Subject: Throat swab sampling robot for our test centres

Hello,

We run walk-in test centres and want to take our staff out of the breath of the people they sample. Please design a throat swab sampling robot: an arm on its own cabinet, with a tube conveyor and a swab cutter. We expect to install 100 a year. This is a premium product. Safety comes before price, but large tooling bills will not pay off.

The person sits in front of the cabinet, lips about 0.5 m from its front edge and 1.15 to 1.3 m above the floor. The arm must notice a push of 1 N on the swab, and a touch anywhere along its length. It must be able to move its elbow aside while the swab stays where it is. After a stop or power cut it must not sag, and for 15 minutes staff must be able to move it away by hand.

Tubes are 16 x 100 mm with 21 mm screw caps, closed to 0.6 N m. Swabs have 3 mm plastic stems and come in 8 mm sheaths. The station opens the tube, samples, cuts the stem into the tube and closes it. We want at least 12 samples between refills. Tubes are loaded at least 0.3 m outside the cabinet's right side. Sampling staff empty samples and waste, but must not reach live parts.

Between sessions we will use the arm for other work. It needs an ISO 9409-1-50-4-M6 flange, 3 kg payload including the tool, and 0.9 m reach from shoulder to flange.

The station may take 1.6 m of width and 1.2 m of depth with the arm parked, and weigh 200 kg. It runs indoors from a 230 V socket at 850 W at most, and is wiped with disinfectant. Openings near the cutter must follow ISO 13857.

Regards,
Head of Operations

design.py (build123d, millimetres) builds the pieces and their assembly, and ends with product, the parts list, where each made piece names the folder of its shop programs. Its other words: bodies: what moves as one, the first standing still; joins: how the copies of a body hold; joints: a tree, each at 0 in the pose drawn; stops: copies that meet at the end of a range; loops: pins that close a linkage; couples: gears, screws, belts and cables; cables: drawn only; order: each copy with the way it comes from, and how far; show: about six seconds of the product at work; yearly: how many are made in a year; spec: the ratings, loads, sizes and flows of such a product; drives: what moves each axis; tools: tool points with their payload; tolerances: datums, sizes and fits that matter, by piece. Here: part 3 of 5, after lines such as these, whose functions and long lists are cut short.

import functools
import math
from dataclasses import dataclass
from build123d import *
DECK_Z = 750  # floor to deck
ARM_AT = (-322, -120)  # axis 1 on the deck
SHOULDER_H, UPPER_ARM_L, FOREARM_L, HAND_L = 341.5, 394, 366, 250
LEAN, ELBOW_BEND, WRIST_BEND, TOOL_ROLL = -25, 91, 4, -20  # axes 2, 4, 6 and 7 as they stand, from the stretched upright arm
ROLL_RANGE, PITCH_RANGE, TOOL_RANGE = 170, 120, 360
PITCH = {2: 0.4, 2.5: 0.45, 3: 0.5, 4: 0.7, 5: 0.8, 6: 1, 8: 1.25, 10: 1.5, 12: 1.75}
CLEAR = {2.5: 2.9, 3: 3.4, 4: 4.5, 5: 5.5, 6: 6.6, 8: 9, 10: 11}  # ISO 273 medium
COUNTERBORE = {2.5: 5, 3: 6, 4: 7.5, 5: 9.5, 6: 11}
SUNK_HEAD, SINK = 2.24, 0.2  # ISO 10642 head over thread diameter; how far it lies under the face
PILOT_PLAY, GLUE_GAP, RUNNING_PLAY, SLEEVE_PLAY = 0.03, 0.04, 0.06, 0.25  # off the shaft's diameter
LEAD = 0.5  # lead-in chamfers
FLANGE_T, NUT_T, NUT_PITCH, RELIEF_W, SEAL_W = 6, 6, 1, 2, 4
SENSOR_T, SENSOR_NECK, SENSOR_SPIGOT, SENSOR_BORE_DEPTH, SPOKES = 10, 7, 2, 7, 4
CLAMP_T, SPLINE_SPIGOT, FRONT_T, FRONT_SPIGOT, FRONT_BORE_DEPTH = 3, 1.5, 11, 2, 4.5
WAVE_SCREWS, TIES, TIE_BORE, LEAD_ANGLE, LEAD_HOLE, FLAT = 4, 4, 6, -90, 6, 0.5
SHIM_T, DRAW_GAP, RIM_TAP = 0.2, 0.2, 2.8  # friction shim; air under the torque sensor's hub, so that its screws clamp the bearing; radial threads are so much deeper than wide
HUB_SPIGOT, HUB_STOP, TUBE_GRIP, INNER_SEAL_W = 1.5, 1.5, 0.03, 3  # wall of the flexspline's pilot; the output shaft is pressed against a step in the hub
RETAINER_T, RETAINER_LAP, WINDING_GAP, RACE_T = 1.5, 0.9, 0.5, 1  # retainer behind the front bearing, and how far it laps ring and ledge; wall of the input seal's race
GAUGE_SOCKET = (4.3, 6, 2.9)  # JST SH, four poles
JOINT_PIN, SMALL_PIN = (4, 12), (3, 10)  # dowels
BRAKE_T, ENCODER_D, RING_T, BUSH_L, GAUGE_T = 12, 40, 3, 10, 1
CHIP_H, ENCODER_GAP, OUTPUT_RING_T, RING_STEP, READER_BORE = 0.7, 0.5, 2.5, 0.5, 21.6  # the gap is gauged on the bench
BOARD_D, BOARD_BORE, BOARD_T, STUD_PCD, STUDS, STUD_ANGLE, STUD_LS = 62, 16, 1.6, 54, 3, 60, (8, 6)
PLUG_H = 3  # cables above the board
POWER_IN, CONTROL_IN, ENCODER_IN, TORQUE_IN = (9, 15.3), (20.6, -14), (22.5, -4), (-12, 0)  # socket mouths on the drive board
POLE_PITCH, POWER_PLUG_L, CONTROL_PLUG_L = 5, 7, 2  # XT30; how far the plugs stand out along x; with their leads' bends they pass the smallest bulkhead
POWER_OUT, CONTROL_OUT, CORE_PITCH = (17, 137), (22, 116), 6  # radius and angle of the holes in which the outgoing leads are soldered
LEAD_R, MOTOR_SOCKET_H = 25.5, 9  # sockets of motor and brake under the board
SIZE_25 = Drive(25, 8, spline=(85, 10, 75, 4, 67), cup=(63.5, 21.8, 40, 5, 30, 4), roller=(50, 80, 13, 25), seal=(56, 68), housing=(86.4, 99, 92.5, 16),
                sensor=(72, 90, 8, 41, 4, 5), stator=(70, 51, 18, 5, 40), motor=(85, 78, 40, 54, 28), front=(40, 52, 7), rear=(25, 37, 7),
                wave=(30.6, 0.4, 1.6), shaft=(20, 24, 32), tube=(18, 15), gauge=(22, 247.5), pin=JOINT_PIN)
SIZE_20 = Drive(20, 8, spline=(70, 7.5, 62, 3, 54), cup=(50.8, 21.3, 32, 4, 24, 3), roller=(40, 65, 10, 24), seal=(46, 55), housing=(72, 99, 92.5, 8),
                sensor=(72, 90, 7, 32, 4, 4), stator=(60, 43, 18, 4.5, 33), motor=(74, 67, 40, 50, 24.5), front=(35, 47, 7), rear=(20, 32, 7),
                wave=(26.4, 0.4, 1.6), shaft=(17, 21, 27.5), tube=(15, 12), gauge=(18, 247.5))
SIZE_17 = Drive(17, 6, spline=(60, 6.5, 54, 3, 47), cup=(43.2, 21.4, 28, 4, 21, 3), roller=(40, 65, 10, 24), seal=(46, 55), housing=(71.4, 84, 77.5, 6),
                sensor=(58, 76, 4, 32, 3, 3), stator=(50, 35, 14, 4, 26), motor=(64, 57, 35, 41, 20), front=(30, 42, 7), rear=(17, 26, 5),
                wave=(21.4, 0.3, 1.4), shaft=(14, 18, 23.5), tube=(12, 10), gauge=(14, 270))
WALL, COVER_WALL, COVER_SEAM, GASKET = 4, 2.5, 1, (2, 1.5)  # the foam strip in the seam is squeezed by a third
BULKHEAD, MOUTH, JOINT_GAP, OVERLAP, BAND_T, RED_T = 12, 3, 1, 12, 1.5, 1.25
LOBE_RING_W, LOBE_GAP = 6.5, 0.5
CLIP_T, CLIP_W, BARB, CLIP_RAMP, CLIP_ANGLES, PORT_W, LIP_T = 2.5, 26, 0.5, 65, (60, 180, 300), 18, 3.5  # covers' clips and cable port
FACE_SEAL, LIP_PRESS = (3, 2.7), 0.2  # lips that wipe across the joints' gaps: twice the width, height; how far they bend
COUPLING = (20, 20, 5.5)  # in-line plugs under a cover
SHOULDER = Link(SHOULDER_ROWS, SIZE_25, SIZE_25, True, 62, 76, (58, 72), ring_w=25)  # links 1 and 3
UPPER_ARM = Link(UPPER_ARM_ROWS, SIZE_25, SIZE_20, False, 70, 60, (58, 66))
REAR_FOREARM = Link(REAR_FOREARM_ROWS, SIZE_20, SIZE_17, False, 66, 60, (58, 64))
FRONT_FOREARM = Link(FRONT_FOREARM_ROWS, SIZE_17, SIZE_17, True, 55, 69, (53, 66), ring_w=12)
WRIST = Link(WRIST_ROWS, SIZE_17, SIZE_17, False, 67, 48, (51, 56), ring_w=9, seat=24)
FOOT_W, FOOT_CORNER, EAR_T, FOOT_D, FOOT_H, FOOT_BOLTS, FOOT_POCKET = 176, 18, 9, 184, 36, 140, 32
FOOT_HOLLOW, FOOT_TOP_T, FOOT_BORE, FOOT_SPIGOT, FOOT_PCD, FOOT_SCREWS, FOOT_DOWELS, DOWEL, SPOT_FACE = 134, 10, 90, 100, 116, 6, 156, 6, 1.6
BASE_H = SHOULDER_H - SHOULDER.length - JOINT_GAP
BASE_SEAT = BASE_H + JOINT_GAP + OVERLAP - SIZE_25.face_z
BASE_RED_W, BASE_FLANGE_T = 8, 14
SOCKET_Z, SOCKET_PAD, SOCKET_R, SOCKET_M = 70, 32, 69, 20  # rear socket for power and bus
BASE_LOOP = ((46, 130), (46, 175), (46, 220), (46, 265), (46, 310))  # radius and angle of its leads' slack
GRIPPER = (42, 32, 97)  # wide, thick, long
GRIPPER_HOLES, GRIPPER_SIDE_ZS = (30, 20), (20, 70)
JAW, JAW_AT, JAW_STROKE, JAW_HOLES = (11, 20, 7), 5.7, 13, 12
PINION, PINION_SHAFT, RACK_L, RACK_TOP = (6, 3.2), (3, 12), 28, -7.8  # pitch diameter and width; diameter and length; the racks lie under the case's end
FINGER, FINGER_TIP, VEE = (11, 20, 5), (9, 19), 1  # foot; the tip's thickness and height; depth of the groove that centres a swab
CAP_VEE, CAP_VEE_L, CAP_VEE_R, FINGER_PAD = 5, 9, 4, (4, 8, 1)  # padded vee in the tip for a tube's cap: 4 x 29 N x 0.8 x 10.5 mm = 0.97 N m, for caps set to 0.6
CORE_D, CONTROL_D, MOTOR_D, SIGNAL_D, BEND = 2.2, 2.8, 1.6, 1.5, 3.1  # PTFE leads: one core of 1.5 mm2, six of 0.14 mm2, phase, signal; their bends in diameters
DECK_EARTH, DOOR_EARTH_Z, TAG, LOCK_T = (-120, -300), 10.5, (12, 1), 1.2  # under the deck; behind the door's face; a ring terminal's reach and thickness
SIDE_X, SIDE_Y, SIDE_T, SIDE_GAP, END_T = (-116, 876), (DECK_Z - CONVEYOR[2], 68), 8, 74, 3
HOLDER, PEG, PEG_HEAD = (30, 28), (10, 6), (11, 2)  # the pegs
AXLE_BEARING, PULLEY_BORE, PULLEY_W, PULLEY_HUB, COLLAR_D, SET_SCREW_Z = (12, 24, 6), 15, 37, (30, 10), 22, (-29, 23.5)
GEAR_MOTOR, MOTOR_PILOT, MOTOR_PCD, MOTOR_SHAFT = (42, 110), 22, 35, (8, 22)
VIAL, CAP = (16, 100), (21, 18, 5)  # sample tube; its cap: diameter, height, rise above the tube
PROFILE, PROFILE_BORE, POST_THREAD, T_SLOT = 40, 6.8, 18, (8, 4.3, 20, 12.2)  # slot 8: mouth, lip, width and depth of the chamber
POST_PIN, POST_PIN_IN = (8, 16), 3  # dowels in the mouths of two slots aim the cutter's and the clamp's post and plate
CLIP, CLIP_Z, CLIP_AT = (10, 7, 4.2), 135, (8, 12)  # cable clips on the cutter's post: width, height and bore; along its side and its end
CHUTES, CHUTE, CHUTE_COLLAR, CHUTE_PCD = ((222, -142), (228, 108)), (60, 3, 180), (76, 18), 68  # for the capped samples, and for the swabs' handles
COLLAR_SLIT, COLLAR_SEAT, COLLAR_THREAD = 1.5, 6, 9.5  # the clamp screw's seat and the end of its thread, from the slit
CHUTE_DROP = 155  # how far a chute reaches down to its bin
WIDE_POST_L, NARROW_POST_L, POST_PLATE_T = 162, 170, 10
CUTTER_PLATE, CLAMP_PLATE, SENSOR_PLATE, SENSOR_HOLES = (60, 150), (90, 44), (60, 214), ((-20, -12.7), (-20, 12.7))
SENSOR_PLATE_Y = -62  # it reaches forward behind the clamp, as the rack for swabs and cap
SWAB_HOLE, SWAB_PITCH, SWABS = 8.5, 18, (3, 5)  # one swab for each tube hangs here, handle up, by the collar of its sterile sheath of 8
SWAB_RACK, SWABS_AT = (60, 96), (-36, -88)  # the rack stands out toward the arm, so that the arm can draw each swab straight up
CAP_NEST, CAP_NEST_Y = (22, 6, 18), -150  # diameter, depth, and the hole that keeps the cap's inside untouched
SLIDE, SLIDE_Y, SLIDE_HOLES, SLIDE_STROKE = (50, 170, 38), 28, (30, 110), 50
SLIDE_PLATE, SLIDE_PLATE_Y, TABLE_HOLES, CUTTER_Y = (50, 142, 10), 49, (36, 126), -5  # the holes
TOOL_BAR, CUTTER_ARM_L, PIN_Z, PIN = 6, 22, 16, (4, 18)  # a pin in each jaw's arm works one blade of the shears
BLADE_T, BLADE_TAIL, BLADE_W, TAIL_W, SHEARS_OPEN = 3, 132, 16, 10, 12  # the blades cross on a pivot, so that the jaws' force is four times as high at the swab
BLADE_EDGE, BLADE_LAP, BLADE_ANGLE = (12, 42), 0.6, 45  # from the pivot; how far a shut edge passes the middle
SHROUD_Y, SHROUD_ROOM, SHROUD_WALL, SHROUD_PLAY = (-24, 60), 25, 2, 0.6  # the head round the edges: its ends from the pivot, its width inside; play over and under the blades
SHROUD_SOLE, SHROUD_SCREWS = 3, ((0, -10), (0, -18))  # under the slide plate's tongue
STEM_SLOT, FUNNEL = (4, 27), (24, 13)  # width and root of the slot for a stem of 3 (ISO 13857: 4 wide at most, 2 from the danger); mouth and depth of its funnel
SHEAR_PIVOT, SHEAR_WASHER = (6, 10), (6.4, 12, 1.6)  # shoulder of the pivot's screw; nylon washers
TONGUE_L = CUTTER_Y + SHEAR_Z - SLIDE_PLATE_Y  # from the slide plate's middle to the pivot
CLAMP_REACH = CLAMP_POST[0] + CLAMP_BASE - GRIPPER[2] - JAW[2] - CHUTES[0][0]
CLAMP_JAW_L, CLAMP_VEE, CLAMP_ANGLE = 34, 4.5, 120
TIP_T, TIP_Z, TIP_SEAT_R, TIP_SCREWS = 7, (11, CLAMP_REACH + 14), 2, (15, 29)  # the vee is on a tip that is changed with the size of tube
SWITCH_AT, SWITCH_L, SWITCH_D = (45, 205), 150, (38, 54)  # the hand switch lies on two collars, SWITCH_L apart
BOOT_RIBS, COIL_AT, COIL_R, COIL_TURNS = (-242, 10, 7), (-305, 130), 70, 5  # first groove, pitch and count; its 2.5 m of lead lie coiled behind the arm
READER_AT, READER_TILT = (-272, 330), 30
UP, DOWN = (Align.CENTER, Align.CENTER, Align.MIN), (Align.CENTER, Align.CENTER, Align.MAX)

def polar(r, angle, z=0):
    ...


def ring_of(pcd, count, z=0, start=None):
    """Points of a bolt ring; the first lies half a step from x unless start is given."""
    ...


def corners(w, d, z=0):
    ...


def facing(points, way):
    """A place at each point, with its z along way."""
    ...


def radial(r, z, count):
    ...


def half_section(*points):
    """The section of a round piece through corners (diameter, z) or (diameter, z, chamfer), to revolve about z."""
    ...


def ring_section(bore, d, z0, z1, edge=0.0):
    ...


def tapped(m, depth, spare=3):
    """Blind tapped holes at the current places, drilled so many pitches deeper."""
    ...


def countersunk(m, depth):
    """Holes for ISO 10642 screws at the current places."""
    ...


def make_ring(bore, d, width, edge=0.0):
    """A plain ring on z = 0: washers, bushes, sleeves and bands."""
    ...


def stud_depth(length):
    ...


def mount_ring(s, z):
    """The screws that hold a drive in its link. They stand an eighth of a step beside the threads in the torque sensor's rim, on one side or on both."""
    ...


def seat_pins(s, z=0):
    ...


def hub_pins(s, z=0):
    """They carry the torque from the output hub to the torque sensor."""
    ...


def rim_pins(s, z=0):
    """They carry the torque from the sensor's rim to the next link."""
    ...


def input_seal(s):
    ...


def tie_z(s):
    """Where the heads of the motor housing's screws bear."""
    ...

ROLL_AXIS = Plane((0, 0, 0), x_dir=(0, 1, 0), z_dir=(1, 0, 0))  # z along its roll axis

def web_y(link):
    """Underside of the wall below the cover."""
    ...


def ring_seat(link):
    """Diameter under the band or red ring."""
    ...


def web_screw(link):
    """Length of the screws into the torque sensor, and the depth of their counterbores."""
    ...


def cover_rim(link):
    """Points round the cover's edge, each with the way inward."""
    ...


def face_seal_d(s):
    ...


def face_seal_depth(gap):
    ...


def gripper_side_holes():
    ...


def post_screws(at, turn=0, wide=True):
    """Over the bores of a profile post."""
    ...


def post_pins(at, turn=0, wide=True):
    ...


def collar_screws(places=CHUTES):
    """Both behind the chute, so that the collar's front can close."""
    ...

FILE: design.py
def make_drive_shaft():
    end, back, seat = SIDE_GAP / 2 + SIDE_T, 1 - SIDE_GAP / 2, PULLEY_BORE - PILOT_PLAY
    journal, floor = end - AXLE_BEARING[2], back + 16
    with BuildPart() as shaft:
        revolve(half_section((0, floor), (MOTOR_SHAFT[0], floor), (MOTOR_SHAFT[0], back, 0.3), (COLLAR_D, back, LEAD), (COLLAR_D, -PULLEY_W / 2), (seat, -PULLEY_W / 2), (seat, journal, 0.3),
                             (AXLE_BEARING[0], journal), (AXLE_BEARING[0], end, LEAD), (0, end)), Axis.Z)
        with Locations((PULLEY_BORE / 2 - FLAT, 0, SET_SCREW_Z[1])):  # flat for the pulley's set screw
            Box(2, PULLEY_BORE, 8, align=(Align.MIN, Align.CENTER, Align.CENTER), mode=Mode.SUBTRACT)
        with Locations(Plane((COLLAR_D / 2, 0, SET_SCREW_Z[0]), z_dir=(1, 0, 0))):
            Hole(2, COLLAR_D / 2)
    return shaft.part


def make_gear_motor():
    """Its face is z = 0."""
    d, length = GEAR_MOTOR
    with BuildPart() as motor:
        revolve(half_section((MOTOR_SHAFT[0] + 0.1, 2), (MOTOR_PILOT - 0.1, 2, 0.3), (MOTOR_PILOT - 0.1, 0), (d + 2, 0, LEAD), (d + 2, -45), (d, -45), (d, -length, 2), (0, -length), (0, -10), (MOTOR_SHAFT[0] + 0.1, -10)), Axis.Z)
        with Locations(*ring_of(MOTOR_PCD, 4)):
            Hole(2, 8)
    return motor.part


def make_gear_motor_shaft():
    d, length = MOTOR_SHAFT
    with BuildPart() as shaft:
        revolve(half_section((0, -9.9), (d - PILOT_PLAY, -9.9), (d - PILOT_PLAY, length, LEAD), (0, length)), Axis.Z)
        with Locations((d / 2 - FLAT, 0, length)):
            Box(2, d, 14, align=(Align.MIN, Align.CENTER, Align.MAX), mode=Mode.SUBTRACT)
    return shaft.part


def make_set_screw(m, length):  # ISO 4026
    with BuildPart() as screw:
        revolve(half_section((0, -length), (m, -length, 0.15 * m), (m, 0, 0.1 * m), (0, 0)), Axis.Z)
        with BuildSketch():
            RegularPolygon(m / 4, 6, major_radius=False)
        extrude(amount=-m / 2, mode=Mode.SUBTRACT)
    return screw.part


def make_holder_sensor():
    with BuildPart() as sensor:
        with BuildSketch():
            RegularPolygon(8.5, 6, major_radius=False)
        extrude(amount=4)
        revolve(half_section((0, -24), (12, -24, LEAD), (12, 20, 1), (0, 20)), Axis.Z)
    return sensor.part


def make_tube_holder():
    (d, h), room, floor = HOLDER, PEG_HEAD[0] + 1, PEG[1] - PEG_HEAD[1]
    with BuildPart() as holder:
        revolve(half_section((PEG[0], 0, LEAD), (d, 0, LEAD), (d, h, 1), (VIAL[0] + 0.4, h, 1.5), (VIAL[0] + 0.4, PEG[1]), (room, PEG[1]), (room, floor), (PEG[0], floor)), Axis.Z)
    return holder.part


def make_sample_tube():
    d, h = VIAL
    with BuildPart() as tube:
        revolve(half_section((0, 0), (d, 0, 1), (d, h), (d - 2, h), (d - 2, 14), (2, 2), (0, 2)), Axis.Z)
    return tube.part


def make_tube_cap():
    d, h, rise = CAP
    top = VIAL[1] + rise
    with BuildPart() as cap:
        revolve(half_section((VIAL[0], top - h), (d, top - h, LEAD), (d, top, 2), (0, top), (0, VIAL[1]), (VIAL[0], VIAL[1])), Axis.Z)
    return cap.part


# ================================================================ tube clamp, swab cutter and chutes
def profile_outline(cells):
    """Aluminium profile 40 with slots 8, one or two cells long in y."""
    mouth, lip, width, depth = T_SLOT
    slot = [(-mouth / 2, 0), (-mouth / 2, lip), (-width / 2, lip), (-width / 2, lip + 2), (-mouth / 2, depth)]
    slot += [(-u, v) for u, v in slot[::-1]]
    outline = []
    for turn, (count, reach) in enumerate([(1, cells), (cells, 1)] * 2):
        half = count * PROFILE / 2
        side = [(2 - half, 0), *[(u + (k + 0.5) * PROFILE - half, v) for k in range(count) for u, v in slot], (half - 2, 0)]
        outline += [Vector(u, v - reach * PROFILE / 2).rotate(Axis.Z, 90 * turn) for u, v in side]
    return outline


def profile_chamber():
    return [Vector(u, v) for u, v in ((-17, -6), (-8, -6), (-4, -11), (4, -11), (8, -6), (17, -6), (17, 6), (8, 6), (4, 11), (-4, 11), (-8, 6), (-17, 6))]


def make_post(cells, length):
    bores = post_screws((0, 0), wide=cells == 2)
    with BuildPart() as post:
        with BuildSketch():
            add(Face(Wire.make_polygon(profile_outline(cells))))
            if cells == 2:
                add(Face(Wire.make_polygon(profile_chamber())), mode=Mode.SUBTRACT)
            with Locations(*bores):
                Circle(PROFILE_BORE / 2, mode=Mode.SUBTRACT)
        extrude(amount=length)
        with Locations(*facing(bores, (0, 0, -1)), *[p + Vector(0, 0, length) for p in bores]):
            Hole(4, POST_THREAD)
    return post.part


def make_cable_clip():
    """Its bore runs along x."""
    w, h, bore = CLIP
    with BuildPart() as clip:
        Box(w, w, 1, align=UP)
        with Locations(Plane((0, 0, h / 2), z_dir=(1, 0, 0))):
            Cylinder(h / 2 - 0.1, w / 2)
            Cylinder(bore / 2, w, mode=Mode.SUBTRACT)
    return clip.part


def make_post_plate(size, wide, d, holes, pinned=True, y=0):
    """Caps a post, and has holes of diameter d for what it carries."""
    with BuildPart() as plate:
        with BuildSketch():
            with Locations((0, y)):
                RectangleRounded(*size, 3)
            with Locations(*holes):
                Circle(d / 2, mode=Mode.SUBTRACT)
            if pinned:
                with Locations(*post_pins((0, 0), wide=wide)):
                    Circle(POST_PIN[0] / 2, mode=Mode.SUBTRACT)
        extrude(amount=POST_PLATE_T)
        with Locations(*post_screws((0, 0, POST_PLATE_T), wide=wide)):
            countersunk(8, POST_PLATE_T)
    return plate.part


def clamp_screws():
    return corners(GRIPPER_SIDE_ZS[1] - GRIPPER_SIDE_ZS[0], GRIPPER_HOLES[0])


def make_cutter_plate():
    return make_post_plate(CUTTER_PLATE, True, CLEAR[5], corners(*SLIDE_HOLES))


def make_clamp_plate():
    return make_post_plate(CLAMP_PLATE, False, CLEAR[3], clamp_screws())


def make_sensor_plate():
    """Carries the chute's sensor, presents the swabs, and keeps the tube's cap while the fingers hold a swab."""
    with BuildPart() as plate:
        add(make_post_plate(SENSOR_PLATE, True, 3, SENSOR_HOLES, pinned=False, y=SENSOR_PLATE_Y))
        with BuildSketch():
            with Locations(SWABS_AT):
                RectangleRounded(*SWAB_RACK, 3)
        extrude(amount=POST_PLATE_T)
        with Locations((*SWABS_AT, POST_PLATE_T)), GridLocations(SWAB_PITCH, SWAB_PITCH, *SWABS):
            Hole(SWAB_HOLE / 2, POST_PLATE_T)
        with Locations((0, CAP_NEST_Y, POST_PLATE_T)):
            CounterBoreHole(CAP_NEST[2] / 2, CAP_NEST[0] / 2, CAP_NEST[1], POST_PLATE_T)
    return plate.part


def cutter_screws(z=0):
    return [Vector(p.X, CUTTER_Y + p.Z - SLIDE_PLATE_Y, z) for p in gripper_side_holes()]


def make_slide_plate():
    """Carries the shears' gripper, and on its tongue the blades' pivot and their shroud."""
    with BuildPart() as plate:
        with BuildSketch():
            Rectangle(*SLIDE_PLATE[:2])
            with Locations((0, TONGUE_L / 2)):
                SlotCenterToCenter(TONGUE_L, BLADE_W, rotation=90)
            fillet(vertices().filter_by(lambda v: v.Y < TONGUE_L - 1), 3)
            with Locations((0, TONGUE_L)):
                Circle(2.5, mode=Mode.SUBTRACT)
                with Locations(*SHROUD_SCREWS):
                    Circle(1.5, mode=Mode.SUBTRACT)
        extrude(amount=SLIDE_PLATE[2])
        with Locations(*corners(*TABLE_HOLES, SLIDE_PLATE[2])):
            countersunk(4, SLIDE_PLATE[2])
        with Locations(*facing(cutter_screws(), (0, 0, -1))):
            CounterBoreHole(CLEAR[3] / 2, COUNTERBORE[3] / 2, 3.5, SLIDE_PLATE[2])
    return plate.part


def make_slide_base():
    """Motor, screw and rail of the slide table; the origin lies amid its mounting holes."""
    w, length, h = SLIDE
    with BuildPart() as base:
        with Locations((0, SLIDE_Y)):
            Box(w, length, h - 14, align=UP)
            Box(15, length, h - 9, align=UP)
            with Locations(*[(side * w / 2, 0, z) for side in (-1, 1) for z in (8, 17)]):  # sensor grooves
                Box(6, length, 4, mode=Mode.SUBTRACT)
        with Locations(*facing(corners(*SLIDE_HOLES), (0, 0, -1))):
            Hole(2.5, 8)
        with Locations(*facing([(side * 11, SLIDE_Y - length / 2, 12) for side in (-1, 1)], (0, -1, 0))):  # end caps
            Hole(6, 2)
            Cylinder(3, 2, align=DOWN)
    return base.part


def make_slide_table():
    w, _, h = SLIDE
    with BuildPart() as table:
        Box(w, SLIDE_PLATE[1], 13.5, align=DOWN)
        with Locations((0, 0, -8.95)):
            Box(15.1, SLIDE_PLATE[1], h, align=DOWN, mode=Mode.SUBTRACT)
        with Locations(*corners(*TABLE_HOLES)):
            Hole(2, 9)
    return table.part


def jaw_tool(length):
    """The foot that fits a gripper's jaw, with a bar along z."""
    with BuildPart() as tool:
        Box(*FINGER, align=UP)
        Box(FINGER[0], TOOL_BAR, length, align=UP)
        with Locations(*ring_of(JAW_HOLES, 2, FINGER[2], 90)):
            Hole(CLEAR[2.5] / 2, FINGER[2])
    return tool.part


def make_cutter_arm():
    with BuildPart() as arm:
        add(jaw_tool(CUTTER_ARM_L))
        with Locations(Plane((0, TOOL_BAR / 2, PIN_Z), z_dir=(0, 1, 0))):
            Hole(PIN[0] / 2, TOOL_BAR)
    return arm.part


def make_blade():
    """One lever of the shears, about its pivot. Its flat face is z = 0; the edge reaches along -y and looks along +x, and the tail lies on that side.
    The two tails lap each other up to their pins, so that no finger gets between them where they multiply the jaws' force."""
    (root, tip), half, end = BLADE_EDGE, BLADE_W / 2, BLADE_TAIL + 8
    inner, outer, neck = JAW_AT - TAIL_W / 2, JAW_AT + TAIL_W / 2, BLADE_TAIL - 6
    with BuildPart() as blade:
        with BuildSketch():
            Polygon((BLADE_LAP, -tip), (BLADE_LAP, -root), (half, -half / 2), (outer, end), (inner, end), (inner, neck), (-TAIL_W, neck - 4), (-half, half), (-half, 2 - tip), (2 - half, -tip), align=None)
            fillet(vertices().group_by(Axis.Y)[-1], 3)
            Circle(SHEAR_PIVOT[0] / 2 + 0.05, mode=Mode.SUBTRACT)
            with Locations((JAW_AT, BLADE_TAIL + 0.5)):
                SlotCenterToCenter(3, PIN[0] + 0.3, rotation=90, mode=Mode.SUBTRACT)
        extrude(amount=BLADE_T)
        with BuildSketch(Plane.XZ.offset(root)):
            Polygon((BLADE_LAP, 0), (BLADE_LAP, BLADE_T), (BLADE_LAP - BLADE_T / math.tan(math.radians(BLADE_ANGLE)), BLADE_T), align=None)
        extrude(amount=tip - root, mode=Mode.SUBTRACT)
    return blade.part


def make_blade_shroud():
    """Slides over the blades and the slide plate's tongue, and comes off for cleaning. Its origin is the pivot on the tongue's top; the funnel looks along y."""
    (back, nose), (slot, root), (mouth, depth) = SHROUD_Y, STEM_SLOT, FUNNEL
    floor, roof, under = SHEAR_WASHER[2] - SHROUD_PLAY, SHEAR_WASHER[2] + 2 * BLADE_T + SHROUD_PLAY, -SLIDE_PLATE[2]
    width, tongue, notch = SHROUD_ROOM + 2 * SHROUD_WALL, BLADE_W + SHROUD_PLAY, SHEAR_WASHER[1] + 2 * SHROUD_PLAY
    with BuildPart() as shroud:
        for w, front, radius, low, high, mode in ((width, nose, 2, floor - SHROUD_WALL, roof + SHROUD_WALL, Mode.ADD),  # head
                                                  (tongue + 2 * SHROUD_WALL, tongue / 2 + SHROUD_WALL, 8, under - SHROUD_SOLE, 0, Mode.ADD),  # socket
                                                  (SHROUD_ROOM, BLADE_EDGE[1] + 2, 1, floor, roof, Mode.SUBTRACT),  # room for the blades
                                                  (tongue, tongue / 2, 6, under, floor, Mode.SUBTRACT),  # for the tongue
                                                  (notch, notch / 2, 6, roof, roof + SHROUD_WALL, Mode.SUBTRACT)):  # for the pivot's washers
            with BuildSketch(Plane.XY.offset(low)):
                with Locations((0, back)):
                    Rectangle(w, front - back, align=(Align.CENTER, Align.MIN))
                fillet(vertices().group_by(Axis.Y)[-1], radius)
            extrude(amount=high - low, mode=mode)
        with BuildSketch():
            with Locations((0, nose)):
                SlotOverall(2 * (nose - root), slot, rotation=90)
            Polygon((-mouth / 2, nose), (-slot / 2, nose - depth), (slot / 2, nose - depth), (mouth / 2, nose), align=None)
        extrude(amount=roof + SHROUD_WALL, both=True, mode=Mode.SUBTRACT)
        with Locations(*[(*p, under) for p in SHROUD_SCREWS]):
            Hole(CLEAR[3] / 2, SHROUD_SOLE)
    return shroud.part


def make_pad(size):
    with BuildPart() as pad:
        Box(*size, align=UP)
    return pad.part

def tip_screws(x=FINGER[0] / 2):
    return [(x, 0, z) for z in TIP_SCREWS]


def make_clamp_jaw():
    with BuildPart() as jaw:
        add(jaw_tool(CLAMP_JAW_L))
        with BuildSketch(Plane.XZ):  # seat of the tip
            with Locations((TIP_T - FINGER[0] / 2, TIP_Z[0] - TIP_SEAT_R)):
                RectangleRounded(2 * TIP_T, CLAMP_JAW_L, TIP_SEAT_R, align=(Align.MAX, Align.MIN))
        extrude(amount=TOOL_BAR, both=True, mode=Mode.SUBTRACT)
        with Locations(*facing(tip_screws(), (1, 0, 0))):
            Hole(CLEAR[2.5] / 2, FINGER[0])
    return jaw.part


def make_clamp_tip():
    x, half = -FINGER[0] / 2, CLAMP_VEE * math.tan(math.radians(CLAMP_ANGLE / 2))
    with BuildPart() as tip:
        with Locations((x, 0, TIP_Z[0])):
            Box(TIP_T, TOOL_BAR, TIP_Z[1] - TIP_Z[0], align=(Align.MIN, Align.CENTER, Align.MIN))
        with BuildSketch(Plane.XZ):
            Polygon((x, CLAMP_REACH - half), (x + CLAMP_VEE, CLAMP_REACH), (x, CLAMP_REACH + half), align=None)
        extrude(amount=TOOL_BAR, both=True, mode=Mode.SUBTRACT)
        with Locations(*facing(tip_screws(x + TIP_T), (1, 0, 0))):
            Hole(2.5 / 2, TIP_T)
    return tip.part


def make_chute_sensor():
    with BuildPart() as sensor:
        with Locations((SENSOR_HOLES[0][0] - 3, 0)):
            Box(20, 31, 11, align=UP)
        with Locations(*SENSOR_HOLES):
            Hole(1.6)
    return sensor.part


def make_chute():
    return make_ring(CHUTE[0] - 2 * CHUTE[1], CHUTE[0], CHUTE[2] + CHUTE_DROP)


def collar_clamp():
    """The seat of the screw across a collar's slit."""
    return Plane((COLLAR_SEAT, -CHUTE_PCD / 2, CHUTE_COLLAR[1] / 2), z_dir=(1, 0, 0))


def make_chute_collar():
    d, h = CHUTE_COLLAR
    with BuildPart() as collar:
        revolve(ring_section(CHUTE[0] + 0.1, d, 0, h, LEAD), Axis.Z)
        with Locations(*facing(collar_screws([(0, 0)]), (0, 0, -1))):
            tapped(4, 10)
        with Locations(collar_clamp()):
            Cylinder(COUNTERBORE[4] / 2, d / 2, align=UP, mode=Mode.SUBTRACT)
            Hole(CLEAR[4] / 2, COLLAR_SEAT)
            tapped(4, COLLAR_SEAT + COLLAR_THREAD, 2)
        Box(COLLAR_SLIT, d, h, align=(Align.CENTER, Align.MAX, Align.MIN), mode=Mode.SUBTRACT)
    return collar.part


# ================================================================ hand switch and code reader
def make_switch_grip():
    """Along z from its upper collar; the cable's boot is at -z."""
    (low, high), length = SWITCH_D, SWITCH_L
    with BuildPart() as grip:
        revolve(half_section((0, -254), (13, -254), (24, -172), (30, -166), (low, -length), (low - 8, -length), (low - 8, -112), (40, -112), (45, -70), (44, -30), (42, -14), (high, 0), (high - 6, 6), (0, 6)), Axis.Z)
        first, pitch, count = BOOT_RIBS
        for k in range(count):
            revolve(ring_section(10 + 1.3 * k, low, first + k * pitch, first + k * pitch + 4), Axis.Z, mode=Mode.SUBTRACT)
    return grip.part


def make_switch_key():
    return make_ring(SWITCH_D[0] - 8, SWITCH_D[0] - 0.5, SWITCH_L - 112, 1)


def make_switch_head():
    with BuildPart() as head:
        revolve(half_section((0, 6), (SWITCH_D[1] - 4, 6), (SWITCH_D[1] - 4, 18, 3), (30, 23), (0, 23)), Axis.Z)
    return head.part


def make_stop_button():
    with BuildPart() as button:
        revolve(half_section((0, 23), (16, 23), (16, 26), (29, 26), (29, 37, 2.5), (0, 37)), Axis.Z)
    return button.part


READER_HEAD = Pos(8, 0, 44) * Rot(0, -READER_TILT, 0)


def make_reader_head():
    with BuildPart() as head:
        with Locations(READER_HEAD):
            Box(56, 44, 18)
        fillet(edges(), 4)
        with Locations(READER_HEAD * Pos(-6, 0, -9)):
            Cylinder(6, 8, align=UP, mode=Mode.SUBTRACT)
    return head.part


def make_reader_stand():
    with BuildPart() as stand:
        revolve(half_section((0, 0), (56, 0), (56, 7, 2), (30, 12), (36, 24), (32, 38), (0, 38)), Axis.Z)
        with Locations(READER_HEAD * Pos(0, 0, -9)):
            Box(90, 60, 40, align=UP, mode=Mode.SUBTRACT)
        with Locations(READER_HEAD * Pos(-6, 0, -9)):
            Cylinder(6, 16)
    return stand.part


def make_earth_tag():
    with BuildPart() as tag:
        with BuildSketch():
            Circle(5)
            Rectangle(TAG[0] + 3, 5, align=(Align.MIN, Align.CENTER))
            Circle(2.65, mode=Mode.SUBTRACT)
        extrude(amount=TAG[1])
    return tag.part


# ================================================================ where each copy sits, what holds it, and the order of assembly
PLACES, PIECES, BODIES = {}, {}, {"cabinet": []}
JOINS, JOINTS, STOPS, LOOPS, COUPLES, DRIVES, CABLES, ORDER = [], [], [], [], [], [], [], []
X, Y, Z = Vector(1, 0, 0), Vector(0, 1, 0), Vector(0, 0, 1)
FLIP = Rot(180, 0, 0)
WHITE, AL, HARD_AL, CAST_AL = "white paint", "aluminium 6061-T6", "aluminium 7075-T6", "aluminium A356"


def xyz(v):
    return [round(c, 4) + 0.0 for c in v]


def point(frame, *p):
    return (frame * Pos(*p)).position


def way(frame, v):
    return point(frame, v) - frame.position


def made(name, material, finish, folder=None, **more):
    PIECES[name] = {"folder": (folder or name).lower().replace(" ", "_"), "material": material, "finish": finish, **more}
    return name


def bought(name, what, material, finish, grams, **more):
    PIECES[name] = {"bought": what, "material": material, "finish": finish, "grams": grams, **more}
    return name


def standard(name, what, finish="blackened steel"):
    PIECES[name] = {"bought": what, "finish": finish}
    return name


def thread(m, start, direction, depth, male=False, pitch=None):
    return {"male": male, "d": m, "pitch": pitch or PITCH[m], "from": xyz(Vector(start)), "to": xyz(Vector(start) + Vector(direction) * depth)}


def copy(name, place, body="cabinet"):
    PLACES.setdefault(name, []).append(place)
    BODIES.setdefault(body, []).append(f"{name}-{len(PLACES[name])}")
    return BODIES[body][-1]


def put(copies, frame=None, side=None, travel=0):
    """One step of the order: the copies come from this side of the frame."""
    step = {"put": [copies] if isinstance(copies, str) else list(copies)}
    return {**step, "from": xyz(way(frame, side)), "travel": travel} if frame is not None else step


def group(name, steps, frame, side, travel):
    return [{"group": name, "steps": steps}, put("@" + name, frame, side, travel)]


def screws(m, length, frame, points, side, body="cabinet", sunk=False):
    """The step that drives screws from this side; their heads bear at the points."""
    name = standard(f"Sunk screw M{m}x{length}", f"ISO10642 M{m}x{length}", "zinc steel") if sunk else standard(f"Cap screw M{m}x{length}", f"ISO4762 M{m}x{length}")
    return put([copy(name, frame * at, body) for at in facing(points, side)], frame, side, length + 2)


def dowels(pin, frame, points, side, into, body="cabinet"):
    """The step that presses dowels into a copy from this side, for half their length under the points."""
    name = standard("Dowel {}x{}".format(*pin), "ISO2338 {}x{}".format(*pin), "bright steel")
    pins = [copy(name, frame * at * Pos(0, 0, -pin[1] / 2), body) for at in facing(points, side)]
    join("press", *[(pin, into) for pin in pins])
    return put(pins, frame, side, pin[1])


def join(how, *pairs):
    JOINS.extend([a, b, how] for a, b in pairs)


def joint(name, kind, on, moves, frame, axis=Z, **more):
    JOINTS.append({"name": name, "type": kind, "on": on, "moves": moves, "at": xyz(frame.position), "axis": xyz(way(frame, axis)), **more})


def along(body, frame, *points):
    return [(body, point(frame, p)) for p in points]


def cable(d, finish, path, radius=None):
    """A cable along straight runs between (body, point), with a round bend at each corner."""
    through = [(*path[0], (path[1][1] - path[0][1]).normalized())]
    for (_, a), (body, b), (_, c) in zip(path, path[1:], path[2:]):
        u, v = (b - a).normalized(), (c - b).normalized()
        t = (radius or BEND * d) * math.tan(math.radians(u.get_angle(v)) / 2)
        through += [(body, b - u * t, u), (body, b + v * t, v)] if t > 1 else [(body, b, (u + v).normalized())]
    through.append((*path[-1], (path[-1][1] - path[-2][1]).normalized()))
    kept = [p for p, before in zip(through, [None, *through]) if not before or (p[1] - before[1]).dot(p[2]) > 1]
    CABLES.append({"d": d, "finish": finish, "through": [[body, xyz(p), xyz(u)] for body, p, u in kept]})


def copies(name, shape):
    return [place * shape for place in PLACES[name]]


# ---------------------------------------------------------------- one joint drive
# Catalogue data by size: gear (limit of its average N m, grams of spline, cup and generator), crossed roller bearing (kN, grams of the rings),
# motor (N m, grams of stack, windings and rotor), brake (N m, grams of body and disc), bearings (number, grams), wave washer (N).
DATA = {25: ((108, 190, 84, 150), (20.9, 157, 113), (1.25, 211, 60, 112), (1.5, 185, 25), ((6808, 33), (6805, 22)), 60),
        20: ((49, 108, 50, 75), (10.6, 93, 67), (0.85, 167, 40, 84), (0.8, 170, 22), ((6807, 29), (6804, 18)), 50),
        17: ((27, 70, 36, 45), (10.6, 93, 67), (0.42, 90, 22, 49), (0.4, 140, 16), ((6806, 26), (6803, 8)), 40)}
GEAR_EFFICIENCY = 0.7


def ball_bearing(number, grams, place, fixed, turning, suffix="2RS"):
    what = f"ball bearing {number}-{suffix}"
    return [copy(bought(f"Bearing {number} {ring} ring", what, "bearing steel", "bright steel", round(grams * share)), place, body) for ring, share, body in (("outer", 0.65, fixed), ("inner", 0.35, turning))]


def lip_seal(bore, d, place, body, w=SEAL_W):
    return copy(bought(f"Shaft seal {bore}x{d}", f"rotary shaft seal {bore} x {d} x {w}, NBR", "rubber NBR", "black rubber", round(bore * (d - bore) * w / 400)), place, body)


def face_seal(s, place, body, holder):
    bore = face_seal_d(s)
    seal = copy(bought(f"Face seal {bore:.0f}", f"axial lip seal {bore} x {bore + FACE_SEAL[0]} x {FACE_SEAL[1]}, NBR with a PTFE-coated lip, 3 N", "rubber NBR", "black rubber", 1), place, body)
    join("glue", (seal, holder))
    return seal


def fit_drive(axis, s, ratio, peak, speed, limits, at, out, fixed, moving, travel):
    """Builds the drive of this axis and screws it into its link. at and out are the frames of its housing and its output.
    The gear is packed with grease, the faces of its circular spline get sealant, and every screw and the ring nut get thread locker.
    Both input bearings are pressed on while the shaft's nose is free for an anvil; the motor housing then slides over the rear one.
    The leads of motor and board get their plugs on the bench, once they are threaded; the plugs pass the links' ports.
    The torque sensor's lead is plugged in there at both ends, and the sensor is calibrated with its drive.
    The drive leaves the bench braked at its axis's zero, where the sensor's notches stand over the mounting screws; so the arm is built stretched upright."""
    n, rotor, name = s.size, f"rotor {axis}", f"axis {axis}"
    gear, roller, motor, brake, balls, preload = DATA[n]
    gear_name = f"strain wave reducer, hollow cup component set {n}, {ratio} to 1, {gear[0]} N m average, {peak} N m peak"
    roller_name = "crossed roller bearing {} x {} x {}, split outer ring, ".format(*s.roller) + f"{roller[0]} kN"
    motor_name = f"frameless torque motor {s.stator[0]} x {s.stator[2]}, bore {s.stator[4]}, {motor[0]} N m, 48 V, 3000 rpm"
    brake_name = f"spring-applied disc brake {brake[0]} N m, 24 V 4 W, bore {s.rear[0]}, {BOARD_D} x {BRAKE_T}"
    encoder_name = f"dual hollow absolute magnetic encoder, 17 and 19 bit, with non-volatile turn counter, bores {s.rear[0] - 2 * RING_STEP:g} and {s.tube[0]}"
    nut_d, boss_z, brake_z = s.roller[1] + 2, s.cup[1] - s.cup[3], s.rear_z - BRAKE_T

    housing = copy(made(f"Bearing housing {n}", AL, "aluminium", threads=[thread(nut_d, (0, 0, s.nut_z + NUT_T), -Z, NUT_T - 1.5, pitch=NUT_PITCH)]), at, fixed)
    outer = copy(bought(f"Crossed roller {s.roller[0]} outer ring", roller_name, "bearing steel", "ground steel", roller[1]), at * Pos(0, 0, s.roller[3]), fixed)
    inner = copy(bought(f"Crossed roller {s.roller[0]} inner ring", roller_name, "bearing steel", "ground steel", roller[2]), out * Pos(0, 0, s.roller[3]), moving)
    nut = copy(made(f"Ring nut M{nut_d}", "steel C45", "blackened steel", threads=[thread(nut_d, (0, 0, NUT_T), -Z, NUT_T - 1.5, True, NUT_PITCH)]), at * Pos(0, 0, s.nut_z), fixed)
    seal = lip_seal(*s.seal, at * Pos(0, 0, s.nut_z + NUT_T - SEAL_W), fixed)
    hub = copy(made(f"Output hub {n}", "steel C45", "blackened steel"), out, moving)
    tube = copy(made(f"Output shaft {n}", "stainless steel 420", "ground steel"), out, moving)
    cup = copy(bought(f"Flexspline {n} ratio {ratio}", gear_name, "alloy steel", "bright steel", gear[2]), out, moving)
    shim = copy(bought(f"Friction shim {n}", f"diamond friction shim {s.pilot_d + 0.2} x {s.cup[2]} x {SHIM_T}, for the flexspline of size {n}", "steel", "nickel", round(n * n / 500, 1)), out * Pos(0, 0, s.cup[1]), moving)
    clamp = copy(made(f"Clamp ring {n}", "steel C45", "blackened steel"), out * Pos(0, 0, boss_z - CLAMP_T), moving)
    spline = copy(bought(f"Circular spline {n} ratio {ratio}", gear_name, "cast iron", "grey steel", gear[1]), at, fixed)
    flange = copy(made(f"Front flange {n}", AL, "aluminium"), at, fixed)
    shaft_seal = lip_seal(*input_seal(s), at * Pos(0, 0, -s.spline[1] - 2) * FLIP, fixed)
    race = copy(made(f"Seal race {n}", "bearing steel 100Cr6", "ground steel"), at * Pos(0, 0, -s.spline[1] - SEAL_W - 2), rotor)
    retainer = copy(made(f"Retainer {n}", "stainless steel 304", "bright steel"), at * Pos(0, 0, s.retainer_z), fixed)
    inner_seal = lip_seal(s.tube[0], s.shaft[1], at * FLIP, rotor, INNER_SEAL_W)
    front = ball_bearing(*balls[0], at * Pos(0, 0, s.front_z - FRONT_SPIGOT), fixed, rotor, "2RS C4")  # both its rings are pressed and its shaft is aluminium, so it has a greater clearance (ISO 5753)
    shaft = copy(made(f"Input shaft {n}", HARD_AL, "aluminium"), at, rotor)
    magnets = copy(bought(f"Rotor {s.stator[0]}", motor_name, "steel ring with neodymium magnets", "nickel", motor[3]), at, rotor)
    wave = copy(bought(f"Wave generator {n} ratio {ratio}", gear_name, "bearing steel", "bright steel", gear[3]), at, rotor)
    bush = copy(bought(f"Tail bush {s.tube[0]}", f"plain bush {s.tube[0]} x {s.shaft[0]} x {BUSH_L}, high-speed polymer, 4 m/s", "PPS with PTFE", "beige plastic", s.tube[0] / 20), at * Pos(0, 0, s.tail_z + LEAD), rotor)
    can = copy(made(f"Motor housing {n}", AL, "aluminium"), at, fixed)
    stack = copy(bought(f"Stator {s.stator[0]}", motor_name, "laminated silicon steel", "steel", motor[1]), at, fixed)
    windings = copy(bought(f"Windings {s.stator[0]}", motor_name, "copper, potted", "copper", motor[2]), at, fixed)
    spring = copy(bought(f"Wave washer {n}", f"wave spring washer for a bore of {s.rear[1]}, {s.rear[1] - 0.4} x {s.wave[0]} x {s.wave[1]}, {preload} N", "spring steel", "bright steel", round(n * n / 600, 1), flexible=True),
                  at * Pos(0, 0, s.rear_z + 1), fixed)
    rear = ball_bearing(*balls[1], at * Pos(0, 0, s.rear_z + 1 + s.wave[2]), fixed, rotor)
    pot = copy(bought(f"Brake body {n}", brake_name, "steel", "zinc steel", brake[1], threads=[thread(3, p, Z, 8) for p in ring_of(STUD_PCD, STUDS, brake_z, STUD_ANGLE)]), at, fixed)
    disc = copy(bought(f"Brake disc {n}", brake_name, "steel with friction lining", "dark grey", brake[2]), at, rotor)
    motor_ring = copy(bought(f"Motor encoder ring {n}", encoder_name, "steel with magnetic rubber", "dark grey", 16), at, rotor)
    output_ring = copy(bought(f"Output encoder ring {n}", encoder_name, "steel with magnetic rubber", "dark grey", 6), out, moving)
    reader = copy(bought(f"Encoder reader {n}", encoder_name, "FR4", "green", 8), at * Pos(0, 0, s.reader_z), fixed)
    studs = [[copy(bought(f"Stud M3x{length}", f"male-female hexagon standoff M3 x {length} + 6, 5.5 across flats, brass", "brass", "brass", round(0.3 + 0.185 * length, 1),
                          threads=[thread(3, (0, 0, 0), -Z, 6, True), thread(3, (0, 0, length), -Z, stud_depth(length))]), at * Pos(p) * FLIP, fixed)
              for p in ring_of(STUD_PCD, STUDS, z, STUD_ANGLE)] for length, z in zip(STUD_LS, (brake_z, s.reader_z - BOARD_T))]
    board = copy(made("Drive board", "FR4", "green"), at * Pos(0, 0, s.board_z) * FLIP, fixed)
    liner = copy(bought(f"Cable sleeve {s.tube[1]}", f"cable protection bush, nylon tube, wall 0.5, for a bore of {s.tube[1]}", "PA6", "white plastic", 4), out * Pos(0, 0, s.board_z - BOARD_T), moving)
    sensor = copy(made(f"Torque sensor {n}", HARD_AL, "aluminium"), out, moving)
    gauges = copy(bought(f"Gauge ring {n}", f"strain gauge full bridge on a ring {s.seal[0]}, with amplifier and keyed socket, 0.1 N m resolution", "FR4", "green", 2), out * Pos(0, 0, s.face_z), moving)

    join("press", (seal, nut), (inner, hub), (shaft_seal, flange), (front[0], flange), (front[1], shaft), (rear[1], shaft), (bush, shaft), (tube, hub), (race, shaft), (inner_seal, wave))
    join("glue", (magnets, shaft), (stack, can), (motor_ring, shaft), (output_ring, tube), (gauges, sensor), (liner, tube))
    joint(name, "hinge", fixed, moving, at, range=limits)
    joint(f"motor {axis}", "hinge", fixed, rotor, at)
    COUPLES.append({"follows": f"motor {axis}", "drive": name, "ratio": -ratio, "between": [wave, cup], "unit": True})
    DRIVES.append({"joint": name, "by": [stack, magnets], "rated": min(gear[0], int(motor[0] * ratio * GEAR_EFFICIENCY)), "peak": peak, "speed": speed, "brake": True})

    lead = ((s.motor[4], s.wall_z + WINDING_GAP), (s.motor[4], s.rear_z - 1), (LEAD_R, brake_z - 1), (LEAD_R, s.board_z + MOTOR_SOCKET_H))
    for phase, colour in enumerate(("red", "white", "black"), -1):
        cable(MOTOR_D, colour + " rubber", along(fixed, at, *[polar(r, LEAD_ANGLE, z) + X * phase * (MOTOR_D + 0.1) for r, z in lead]))
    cable(SIGNAL_D, "blue rubber", along(fixed, at, polar(LEAD_R, -LEAD_ANGLE, brake_z), polar(LEAD_R, -LEAD_ANGLE, s.board_z + 4)))
    cable(SIGNAL_D, "grey rubber", along(fixed, at, (24, 8, s.reader_z - BOARD_T), (ENCODER_IN[0], 3.5, s.board_z + 2), (*ENCODER_IN, s.board_z + 2)))
    lane, socket_z = polar(LANE_R, TORQUE_LANE), s.face_z + GAUGE_T + GAUGE_SOCKET[2] / 2
    cable(SIGNAL_D, "yellow rubber", along(fixed, at, (*TORQUE_IN, plug_z(s)), lane + Z * plug_z(s)) + along(moving, at, lane + Z * s.nut_z, lane + Z * socket_z) + along(moving, out, polar(*s.gauge, socket_z)))

    gear_steps = [put(housing), dowels(SMALL_PIN, at, seat_pins(s), -Z, housing, fixed), put([outer, inner], at, Z, 25), put(nut, at, Z, 8), put(seal, at, Z, 6), put(hub, at, -Z, 40),
                  dowels(s.pin, out, hub_pins(s, s.hub_z[1]), Z, hub, moving), put(tube, at, -Z, 40), put(shim, at, -Z, 120), put(cup, at, -Z, 120),
                  put(clamp, at, -Z, 110), screws(s.cup[5], 20 if n == 25 else 16, out, ring_of(s.cup[4], s.screws, boss_z - CLAMP_T), -Z, moving), put(spline, at, -Z, 100)]
    shaft_steps = [put(flange), put(shaft_seal, at, Z, 8), put(front, at, -Z, 10), put(shaft, at, -Z, 20), put(race, at, Z, 12), put(magnets, at, -Z, 70), put(rear, at, -Z, 35),
                   put(bush, at, -Z, BUSH_L + 2), put(wave, at, Z, 6), put(inner_seal, at, Z, 6), screws(3, 16 if n == 25 else 12, at, ring_of(s.shaft[2], WAVE_SCREWS), Z, rotor)]
    motor_steps = [put(can), put(spring, at, Z, 45), put([stack, windings], at, Z, 35), put(retainer, at, Z, 6)]
    sensor_steps = [*group(f"sensor {axis}", [put(sensor), dowels(JOINT_PIN, out, rim_pins(s, s.face_z), Z, sensor, moving), put(gauges, at, Z, 8)], at, Z, 12),
                    screws(s.sensor[5], 20, out, ring_of(s.sensor[3], s.screws, s.face_z - SENSOR_BORE_DEPTH, 0), Z, moving)]
    steps = [*gear_steps, *sensor_steps, *group(f"shaft {axis}", shaft_steps, at, -Z, 100),
             screws(s.spline[3], 25 if n == 25 else 20, at, ring_of(s.spline[2], s.screws, s.front_z + FRONT_BORE_DEPTH), -Z, fixed),
             *group(f"stator {axis}", motor_steps, at, -Z, 70), screws(3, s.motor[2], at, ring_of(s.motor[1], TIES, tie_z(s)), -Z, fixed),
             put([pot, disc], at, -Z, 25), screws(3, 14, at, ring_of(s.motor[3], STUDS, brake_z + 3.5, 0), -Z, fixed),
             put(motor_ring, at, -Z, 12), put(output_ring, at, -Z, 8), put(studs[0], at, -Z, 10), put(reader, at, -Z, 5), put(studs[1], at, -Z, 10), put(liner, at, -Z, 145),
             put(board, at, -Z, 5), screws(3, 5, at, ring_of(STUD_PCD, STUDS, s.board_z - BOARD_T, STUD_ANGLE), -Z, fixed)]
    return [*group(f"drive {axis}", steps, at, Z, travel), {**screws(3, 12, at, mount_ring(s, FLANGE_T), Z, fixed), "travel": s.face_z + 12}]


def plug_z(s):
    return s.board_z - BOARD_T - PLUG_H


# The trunk is three loose leads, which wind round each other as a joint turns. Each: diameter, finish, its hole in a board,
# its lane in the hollow shaft, its pole in the next board's socket, and the length of the plug there.
LANE_R, TORQUE_LANE = 2.5, 270
TRUNK = [(CORE_D, colour + " rubber", polar(*POWER_OUT) + polar(side * CORE_PITCH / 2, POWER_OUT[1] - 90), polar(LANE_R, POWER_OUT[1] - side * 33), Vector(POWER_IN) + Y * side * POLE_PITCH / 2, POWER_PLUG_L)
         for colour, side in (("black", 1), ("orange", -1))]  # pin 1 of an XT30 is its minus pole
TRUNK.append((CONTROL_D, "#7a3fa8 rubber", polar(*CONTROL_OUT), polar(LANE_R, 25), Vector(CONTROL_IN), CONTROL_PLUG_L))


def from_board(s, at, body, lead):
    """From its hole in the drive board, in an arch that takes up the twist's pull, into the hollow shaft."""
    d, _, hole, lane, _, _ = lead
    top = s.board_z - BOARD_T
    return along(body, at, hole + Z * top, hole + Z * (top - BEND * d), lane + Z * (top - BEND * d))


def to_board(s, at, body, lead, behind):
    """Into its socket on the drive board: from behind the drive, or from the side."""
    d, _, _, _, pole, plug = lead
    corner = pole + Vector(plug + BEND * d, 0, plug_z(s))
    return along(body, at, *[corner - Z * 2 * BEND * d] * behind, corner, pole + Z * plug_z(s))


def beside(path, lane):
    """The corners of a lead that starts at this offset from a bundle's path; the path's last point only gives the way."""
    corners = [(path[0][0], path[0][1] + lane)]
    for (_, a), (body, b), (_, c) in zip(path, path[1:], path[2:]):
        u = (b - a).normalized()
        mitre = u + (c - b).normalized()
        lane -= u * (lane.dot(mitre) / u.dot(mitre))
        corners.append((body, b + lane))
    return corners


# ---------------------------------------------------------------- the arm
def heading(angle):
    return Vector(math.sin(math.radians(angle)), 0, math.cos(math.radians(angle)))


FOOT_AT = Pos(*ARM_AT, DECK_Z)
WAYS = [heading(a) for a in (0, LEAN, LEAN + ELBOW_BEND, LEAN + ELBOW_BEND + WRIST_BEND)]
CENTRES = [point(FOOT_AT, 0, 0, SHOULDER_H)]
CENTRES += [CENTRES[0] + WAYS[1] * UPPER_ARM_L, CENTRES[0] + WAYS[1] * UPPER_ARM_L + WAYS[2] * FOREARM_L]
LINKS = [("Shoulder link", SHOULDER), ("Upper arm link", UPPER_ARM), ("Shoulder link", SHOULDER), ("Rear forearm link", REAR_FOREARM), ("Front forearm link", FRONT_FOREARM), ("Wrist link", WRIST)]
BODY_NAMES = ["cabinet", "shoulder", "upper arm", "elbow", "rear forearm", "front forearm", "wrist", "hand"]
# Each axis: drive, ratio, peak torque, degrees a second, range from the stretched arm, and its angle as it stands.
AXES = [(SIZE_25, 100, 157, 180, ROLL_RANGE, 0), (SIZE_25, 120, 167, 150, PITCH_RANGE, LEAN), (SIZE_20, 100, 82, 180, ROLL_RANGE, 0), (SIZE_20, 100, 82, 180, PITCH_RANGE, ELBOW_BEND),
        (SIZE_17, 80, 43, 225, ROLL_RANGE, 0), (SIZE_17, 80, 43, 225, PITCH_RANGE, WRIST_BEND), (SIZE_17, 80, 43, 225, TOOL_RANGE, TOOL_ROLL)]
# The lobes that hold the pitch drives face the front, the driven ones the rear.
LINK_AT = [Location(Plane(CENTRES[k // 2], x_dir=x, z_dir=x.cross(y))) for k in range(6) for x, y in [(WAYS[k // 2 + 1], Y) if k % 2 else (-WAYS[k // 2], -Y)]]


DRIVE_AT = [FOOT_AT * Pos(0, 0, BASE_SEAT), *[at * (link.pitch_seat if link.holds_pitch else link.roll_seat) for at, (_, link) in zip(LINK_AT, LINKS)]]
OUTPUT_AT = [at * (link.roll_seat * Pos(0, 0, -AXES[k][0].face_z) if link.holds_pitch else link.pitch_seat) for k, (at, (_, link)) in enumerate(zip(LINK_AT, LINKS))]
HAND_AT = DRIVE_AT[6] * Rot(0, 0, TOOL_ROLL - 60)  # the tool socket looks to the front
OUTPUT_AT.append(HAND_AT)


def pose(*angles):
    return {f"axis {k + 1}": angle for k, angle in enumerate(angles)}


BEFORE_MOUTH = pose(-94, 37, 20, 26.2, 0.9, -42.5, 0)
OVER_TUBE = pose(-2.3, 55.1, 0, -49.7, 0, 104.6, -90)
OVER_CAP, OVER_NEST = pose(-2.32, 52.1, 0, -23.82, 0, 81.72, 0), pose(6.9, 71.8, 0, -53.1, 0, 91.3, -180)
ON_CAP, OFF_CAP, ON_SWAB, OFF_SWAB = 6.3, 8.5, -1.5, 1  # the gripper's jaws


def fit_axis(k):
    s, ratio, peak, speed, limit, angle = AXES[k]
    return fit_drive(k + 1, s, ratio, peak, speed, [-limit - angle, limit - angle], DRIVE_AT[k], OUTPUT_AT[k], BODY_NAMES[k], BODY_NAMES[k + 1], 140)


def coupling_at(link):
    return link.pitch_seat * Pos(link.port[0] - PORT_W / 2 - COUPLING[0] / 2 - 1, 0, link.cover_y - link.seat_y)


def run_trunk(k):
    """From the board of one drive through its hollow shaft and link k to the board of the next. A pitch drive is plugged in under its cover.
    A roll drive gets a short lead on the bench; this is drawn through the cable port as the drive goes in, and is coupled under the cover."""
    link, s, after, body, at = LINKS[k][1], AXES[k][0], AXES[k + 1][0], BODY_NAMES[k + 1], LINK_AT[k]
    for lead, aside in zip(TRUNK, (7, 2.5, -5)):
        d, finish, _, lane, _, _ = lead
        start, end = from_board(s, DRIVE_AT[k], BODY_NAMES[k], lead), to_board(after, DRIVE_AT[k + 1], body, lead, not link.holds_pitch)
        if link.holds_pitch:
            y = link.seat_y - plug_z(after)
            path = along(body, at, (link.length, 0, 0), (link.port[1] + 42, 0, 0), (link.port[1] + 3, link.cover_y - 18, 0), (link.port[1] - 9, link.cover_y, 0))
            cable(d, finish, start + beside(path, way(DRIVE_AT[k], lane)) + along(body, at, (link.port[0] - 6, y - 2, aside / 2), (BOARD_D / 2 + 7, y - 1, aside)) + end)
        else:
            plugs, half, h = at * coupling_at(link), COUPLING[0] / 2, COUPLING[2] / 2
            rise = [point(DRIVE_AT[k], lane + Z * z) for z in (s.nut_z, link.cover_y - link.seat_y + h + 1)]
            cable(d, finish, start + along(body, WORLD, *rise) + along(body, plugs, (-half - 6, -aside, h), (-half, -aside, h)))
            x = link.port[0] + 1
            cable(d, finish, along(body, plugs, (half, -aside, h)) + along(body, at, (x, link.cover_y + h, aside / 2), (x + 2, web_y(link) - 14, aside / 2)) + end)


def fit_arm():
    foot = copy(made("Foot", CAST_AL, WHITE), FOOT_AT)
    base = copy(made("Base", CAST_AL, WHITE), FOOT_AT)
    ring = copy(made("Base ring", AL, "#e0301e paint"), FOOT_AT * Pos(0, 0, BASE_H - BASE_RED_W))
    socket_at = FOOT_AT * Location(Plane((0, SOCKET_R, SOCKET_Z), x_dir=-X, z_dir=Y))
    what = "hybrid circular connector M23, 2 x 30 A and 6 signal poles"
    socket = copy(bought("Base socket", what + ", panel socket", "brass, nickel plated", "nickel", 55, threads=[thread(SOCKET_M, (0, 0, 0), -Z, 8, True, 1.5), thread(23, (0, 0, 15), -Z, 12, True, 1)]), socket_at)
    plug = copy(bought("Base plug", what + ", angled cable plug", "zinc, nickel plated", "black paint", 95, threads=[thread(23, (0, 0, 0), Z, 12, pitch=1)]), socket_at * Pos(0, 0, 3))
    pins = [copy(standard(f"Dowel {DOWEL}x16", f"ISO2338 {DOWEL}x16", "bright steel"), FOOT_AT * Pos(p)) for p in ring_of(FOOT_DOWELS, 2, -8, 0)]
    join("glue", (ring, base))
    join("press", *[(pin, foot) for pin in pins])
    steps = [put(base), put(ring, FOOT_AT, Z, 12), put(socket, socket_at, Z, 12), dowels(JOINT_PIN, FOOT_AT, [(FOOT_PCD / 2, 0, FOOT_H)], -Z, base),
             put(foot, FOOT_AT, -Z, 8), screws(5, 16, FOOT_AT, ring_of(FOOT_PCD, FOOT_SCREWS, FOOT_H - FOOT_TOP_T + SPOT_FACE), -Z), put(pins, FOOT_AT, -Z, 12)]
    ORDER.extend([*group("base", steps, FOOT_AT, Z, 15), screws(8, 35, FOOT_AT, corners(FOOT_BOLTS, FOOT_BOLTS, EAR_T - SPOT_FACE), Z), put(plug, socket_at, Z, 15)])
    for k, lead in enumerate(TRUNK):  # a loop in the foot lets drive 1 be plugged in above the base's rim
        path = along("cabinet", FOOT_AT, (0, SOCKET_R - 8, SOCKET_Z), (0, 39, SOCKET_Z - 8), (0, 39, 5), *[polar(r, angle, 5) for r, angle in BASE_LOOP], (30, 20, 10))
        cable(*lead[:2], beside(path, X * 2.6 * (1 - k)) + to_board(SIZE_25, DRIVE_AT[0], "cabinet", lead, True))

    covers = []
    for k, (name, link) in enumerate(LINKS):
        at, body, s = LINK_AT[k], BODY_NAMES[k + 1], AXES[k][0]
        ORDER.extend([*fit_axis(k), *covers])
        shell = copy(made(name, CAST_AL, WHITE), at, body)
        cover = copy(made(name.replace("link", "cover"), "PA12", WHITE), at, body)
        length = round(sum((p - q).length for (p, _), (q, _) in zip(cover_rim(link), cover_rim(link)[1:] + cover_rim(link)[:1])), -1)
        gasket = copy(bought(name.replace("link", "gasket"), "self-adhesive silicone foam strip {} x {}, ".format(*GASKET) + f"{length:.0f} long", "silicone foam", "white plastic", 0.5), at, body)
        join("snap", (cover, shell))
        join("glue", (gasket, shell))
        if link.holds_pitch:
            band, finish = {0: ("Base band", "black rubber"), 2: ("Upper arm band", "#f0f0ee plastic"), 4: ("Forearm band", "black rubber")}[k]
            free = round(0.97 * ring_seat(link))
            band = bought(band, f"endless EPDM band with a skirt, {free} inside x {link.ring_w} x {BAND_T}", "rubber EPDM", finish, round(math.pi * free * link.ring_w * BAND_T * 0.0012))
            band = copy(band, at * Pos(link.length - link.ring_w, 0, 0) * ROLL_AXIS.location, body)
            ring_at = at * link.pitch_seat * Pos(0, 0, MOUTH)
            ring = copy(made(f"Lobe ring {2 * link.lobe}", AL, "black paint"), ring_at, body)
            seal = face_seal(link.pitch, ring_at * Pos(0, 0, LOBE_RING_W - face_seal_depth(LOBE_GAP)), body, ring)
            join("glue", (ring, shell))
            spots = radial(ring_seat(link) / 2 - SINK, link.length - OVERLAP + SENSOR_T / 2, s.screws)
            roll_seal = face_seal(link.roll, at * Pos(link.length - face_seal_depth(JOINT_GAP), 0, 0) * ROLL_AXIS.location, body, shell)
            ORDER.extend([*group(f"link {k + 1}", [put(shell), put(roll_seal, at, X, 6)], at, -X, 20),
                          *[screws(s.sensor[4], 2 * s.sensor[4] + 4, at * ROLL_AXIS.location * spot, [(0, 0, 0)], Z, body, True) for spot in spots],
                          {"put": [band], "in_place": "opened"}])  # the band is stretched over the link's dome and slid down
            covers = [put(ring, at, -Y, 70), put(seal, at, -Y, 70)]
        else:
            length, sunk = web_screw(link)
            ORDER.extend([put(shell, at, Y, 130), screws(s.sensor[4], length, OUTPUT_AT[k], ring_of(s.rim_pcd, s.screws, link.cover_y - sunk - link.seat_y), Z, body)])
            plugs = copy(bought("Lead coupling", "in-line plugs in a self-adhesive clip: XT30, 15 A, and six latching poles, 1 A", "pa66", "yellow plastic", 4), at * coupling_at(link), body)
            join("glue", (plugs, shell))
            covers = [put(plugs, at, Y, 10)]
        covers += [put(gasket, at, Y, 40), put(cover, at, Y, 40)]  # they follow the link's own drive
        run_trunk(k)
    ring = copy(made("Wrist ring", AL, "#e0301e paint"), at * Pos(link.length - link.ring_w, 0, 0) * ROLL_AXIS.location, body)
    join("glue", (ring, shell))
    ORDER.extend([put(ring, at, X, 12), *fit_axis(6), *covers])


GRIP = 50  # newtons on each jaw
GRIPPER_NAME = f"parallel gripper with servo motor, spring-applied holding brake, rack and pinion, 24 V 0.7 A, stroke {2 * JAW_STROKE}, 15 to {GRIP} N, CAN FD to 5 Mbit/s"


def fit_gripper(name, at, body, tool, opening, extra=lambda place, moving: [], holding=False):
    """A gripper's parts, and the steps that screw a tool onto each jaw; extra gives those that follow on the tool."""
    holes = [thread(3, p, Z, 7) for p in corners(*GRIPPER_HOLES)] + [thread(3, p, -Y, 7) for p in gripper_side_holes()]
    case = copy(bought(f"{name.capitalize()} case", GRIPPER_NAME, "aluminium", "#1b1d26 paint" if name == "gripper" else "#66707e paint", 260, threads=holes), at, body)
    jaw = bought("Gripper jaw", GRIPPER_NAME, "steel", "blackened steel", 16, threads=[thread(2.5, p, -Z, 6) for p in ring_of(JAW_HOLES, 2, JAW[2], 90)])
    jaws, steps = [], []
    for turn, side in ((0, "first"), (180, "second")):
        place, moving = at * Rot(0, 0, turn) * Pos(JAW_AT + opening, 0, GRIPPER[2]), f"{name} {side} jaw"
        jaws.append(copy(jaw, place, moving))
        joint(f"{name} second jaw" if turn else name, "slide", body, moving, place, X, range=[0 if holding else -opening, JAW_STROKE - opening])  # the clamp's range ends on its tube; empty, it would shut
        steps += [put(copy(tool, place * Pos(0, 0, JAW[2]), moving), place, Z, 30), screws(2.5, 10, place, ring_of(JAW_HOLES, 2, JAW[2] + FINGER[2], 90), Z, moving),
                  *extra(place * Pos(0, 0, JAW[2]), moving)]
    end, turning, travel = at * Pos(0, 0, GRIPPER[2]), f"{name} pinion", -math.radians(PINION[0] / 2)
    pinion = copy(bought("Gripper pinion", GRIPPER_NAME, "steel", "bright steel", 2), end, turning)
    joint(turning, "hinge", body, turning, end)
    COUPLES.extend([{"follows": turning, "drive": name, "ratio": 1 / travel, "between": [pinion, jaws[0]], "unit": True},
                    {"follows": f"{name} second jaw", "drive": turning, "ratio": travel, "between": [jaws[1], pinion], "unit": True}])
    DRIVES.append({"joint": name, "by": [case, pinion], "rated": GRIP, "peak": GRIP, "speed": 50, "brake": True})
    return [case, pinion, *jaws], steps


def fit_pads(name, size, d, apex, tool, body):
    """One on each flank of a vee along the apex's y, where a round of diameter d touches."""
    half, steps = CLAMP_ANGLE / 2, []
    touch = (d / 2 + size[2]) / math.tan(math.radians(half))
    for side in (-1, 1):
        at = apex * Rot(0, -side * (90 - half), 0) * Pos(0, 0, side * touch) * Rot(0, -90, 0)
        pad = copy(bought(name, "rubber pad {} x {} x {}, NBR 60 Shore A, primed for bonding".format(*size), "rubber NBR", "black rubber", 0.05), at, body)
        join("glue", (pad, f"{tool}-{len(PLACES[tool])}"))
        steps.append(put(pad, at, Z, 2))
    return steps

def fit_finger_pads(place, body):
    return fit_pads("Finger pad", FINGER_PAD, CAP[0], place * Pos(CAP_VEE - FINGER[0] / 2, 0, FINGER_TIP[1] - CAP_VEE_L / 2) * Rot(90, 0, 0), "Finger", body)
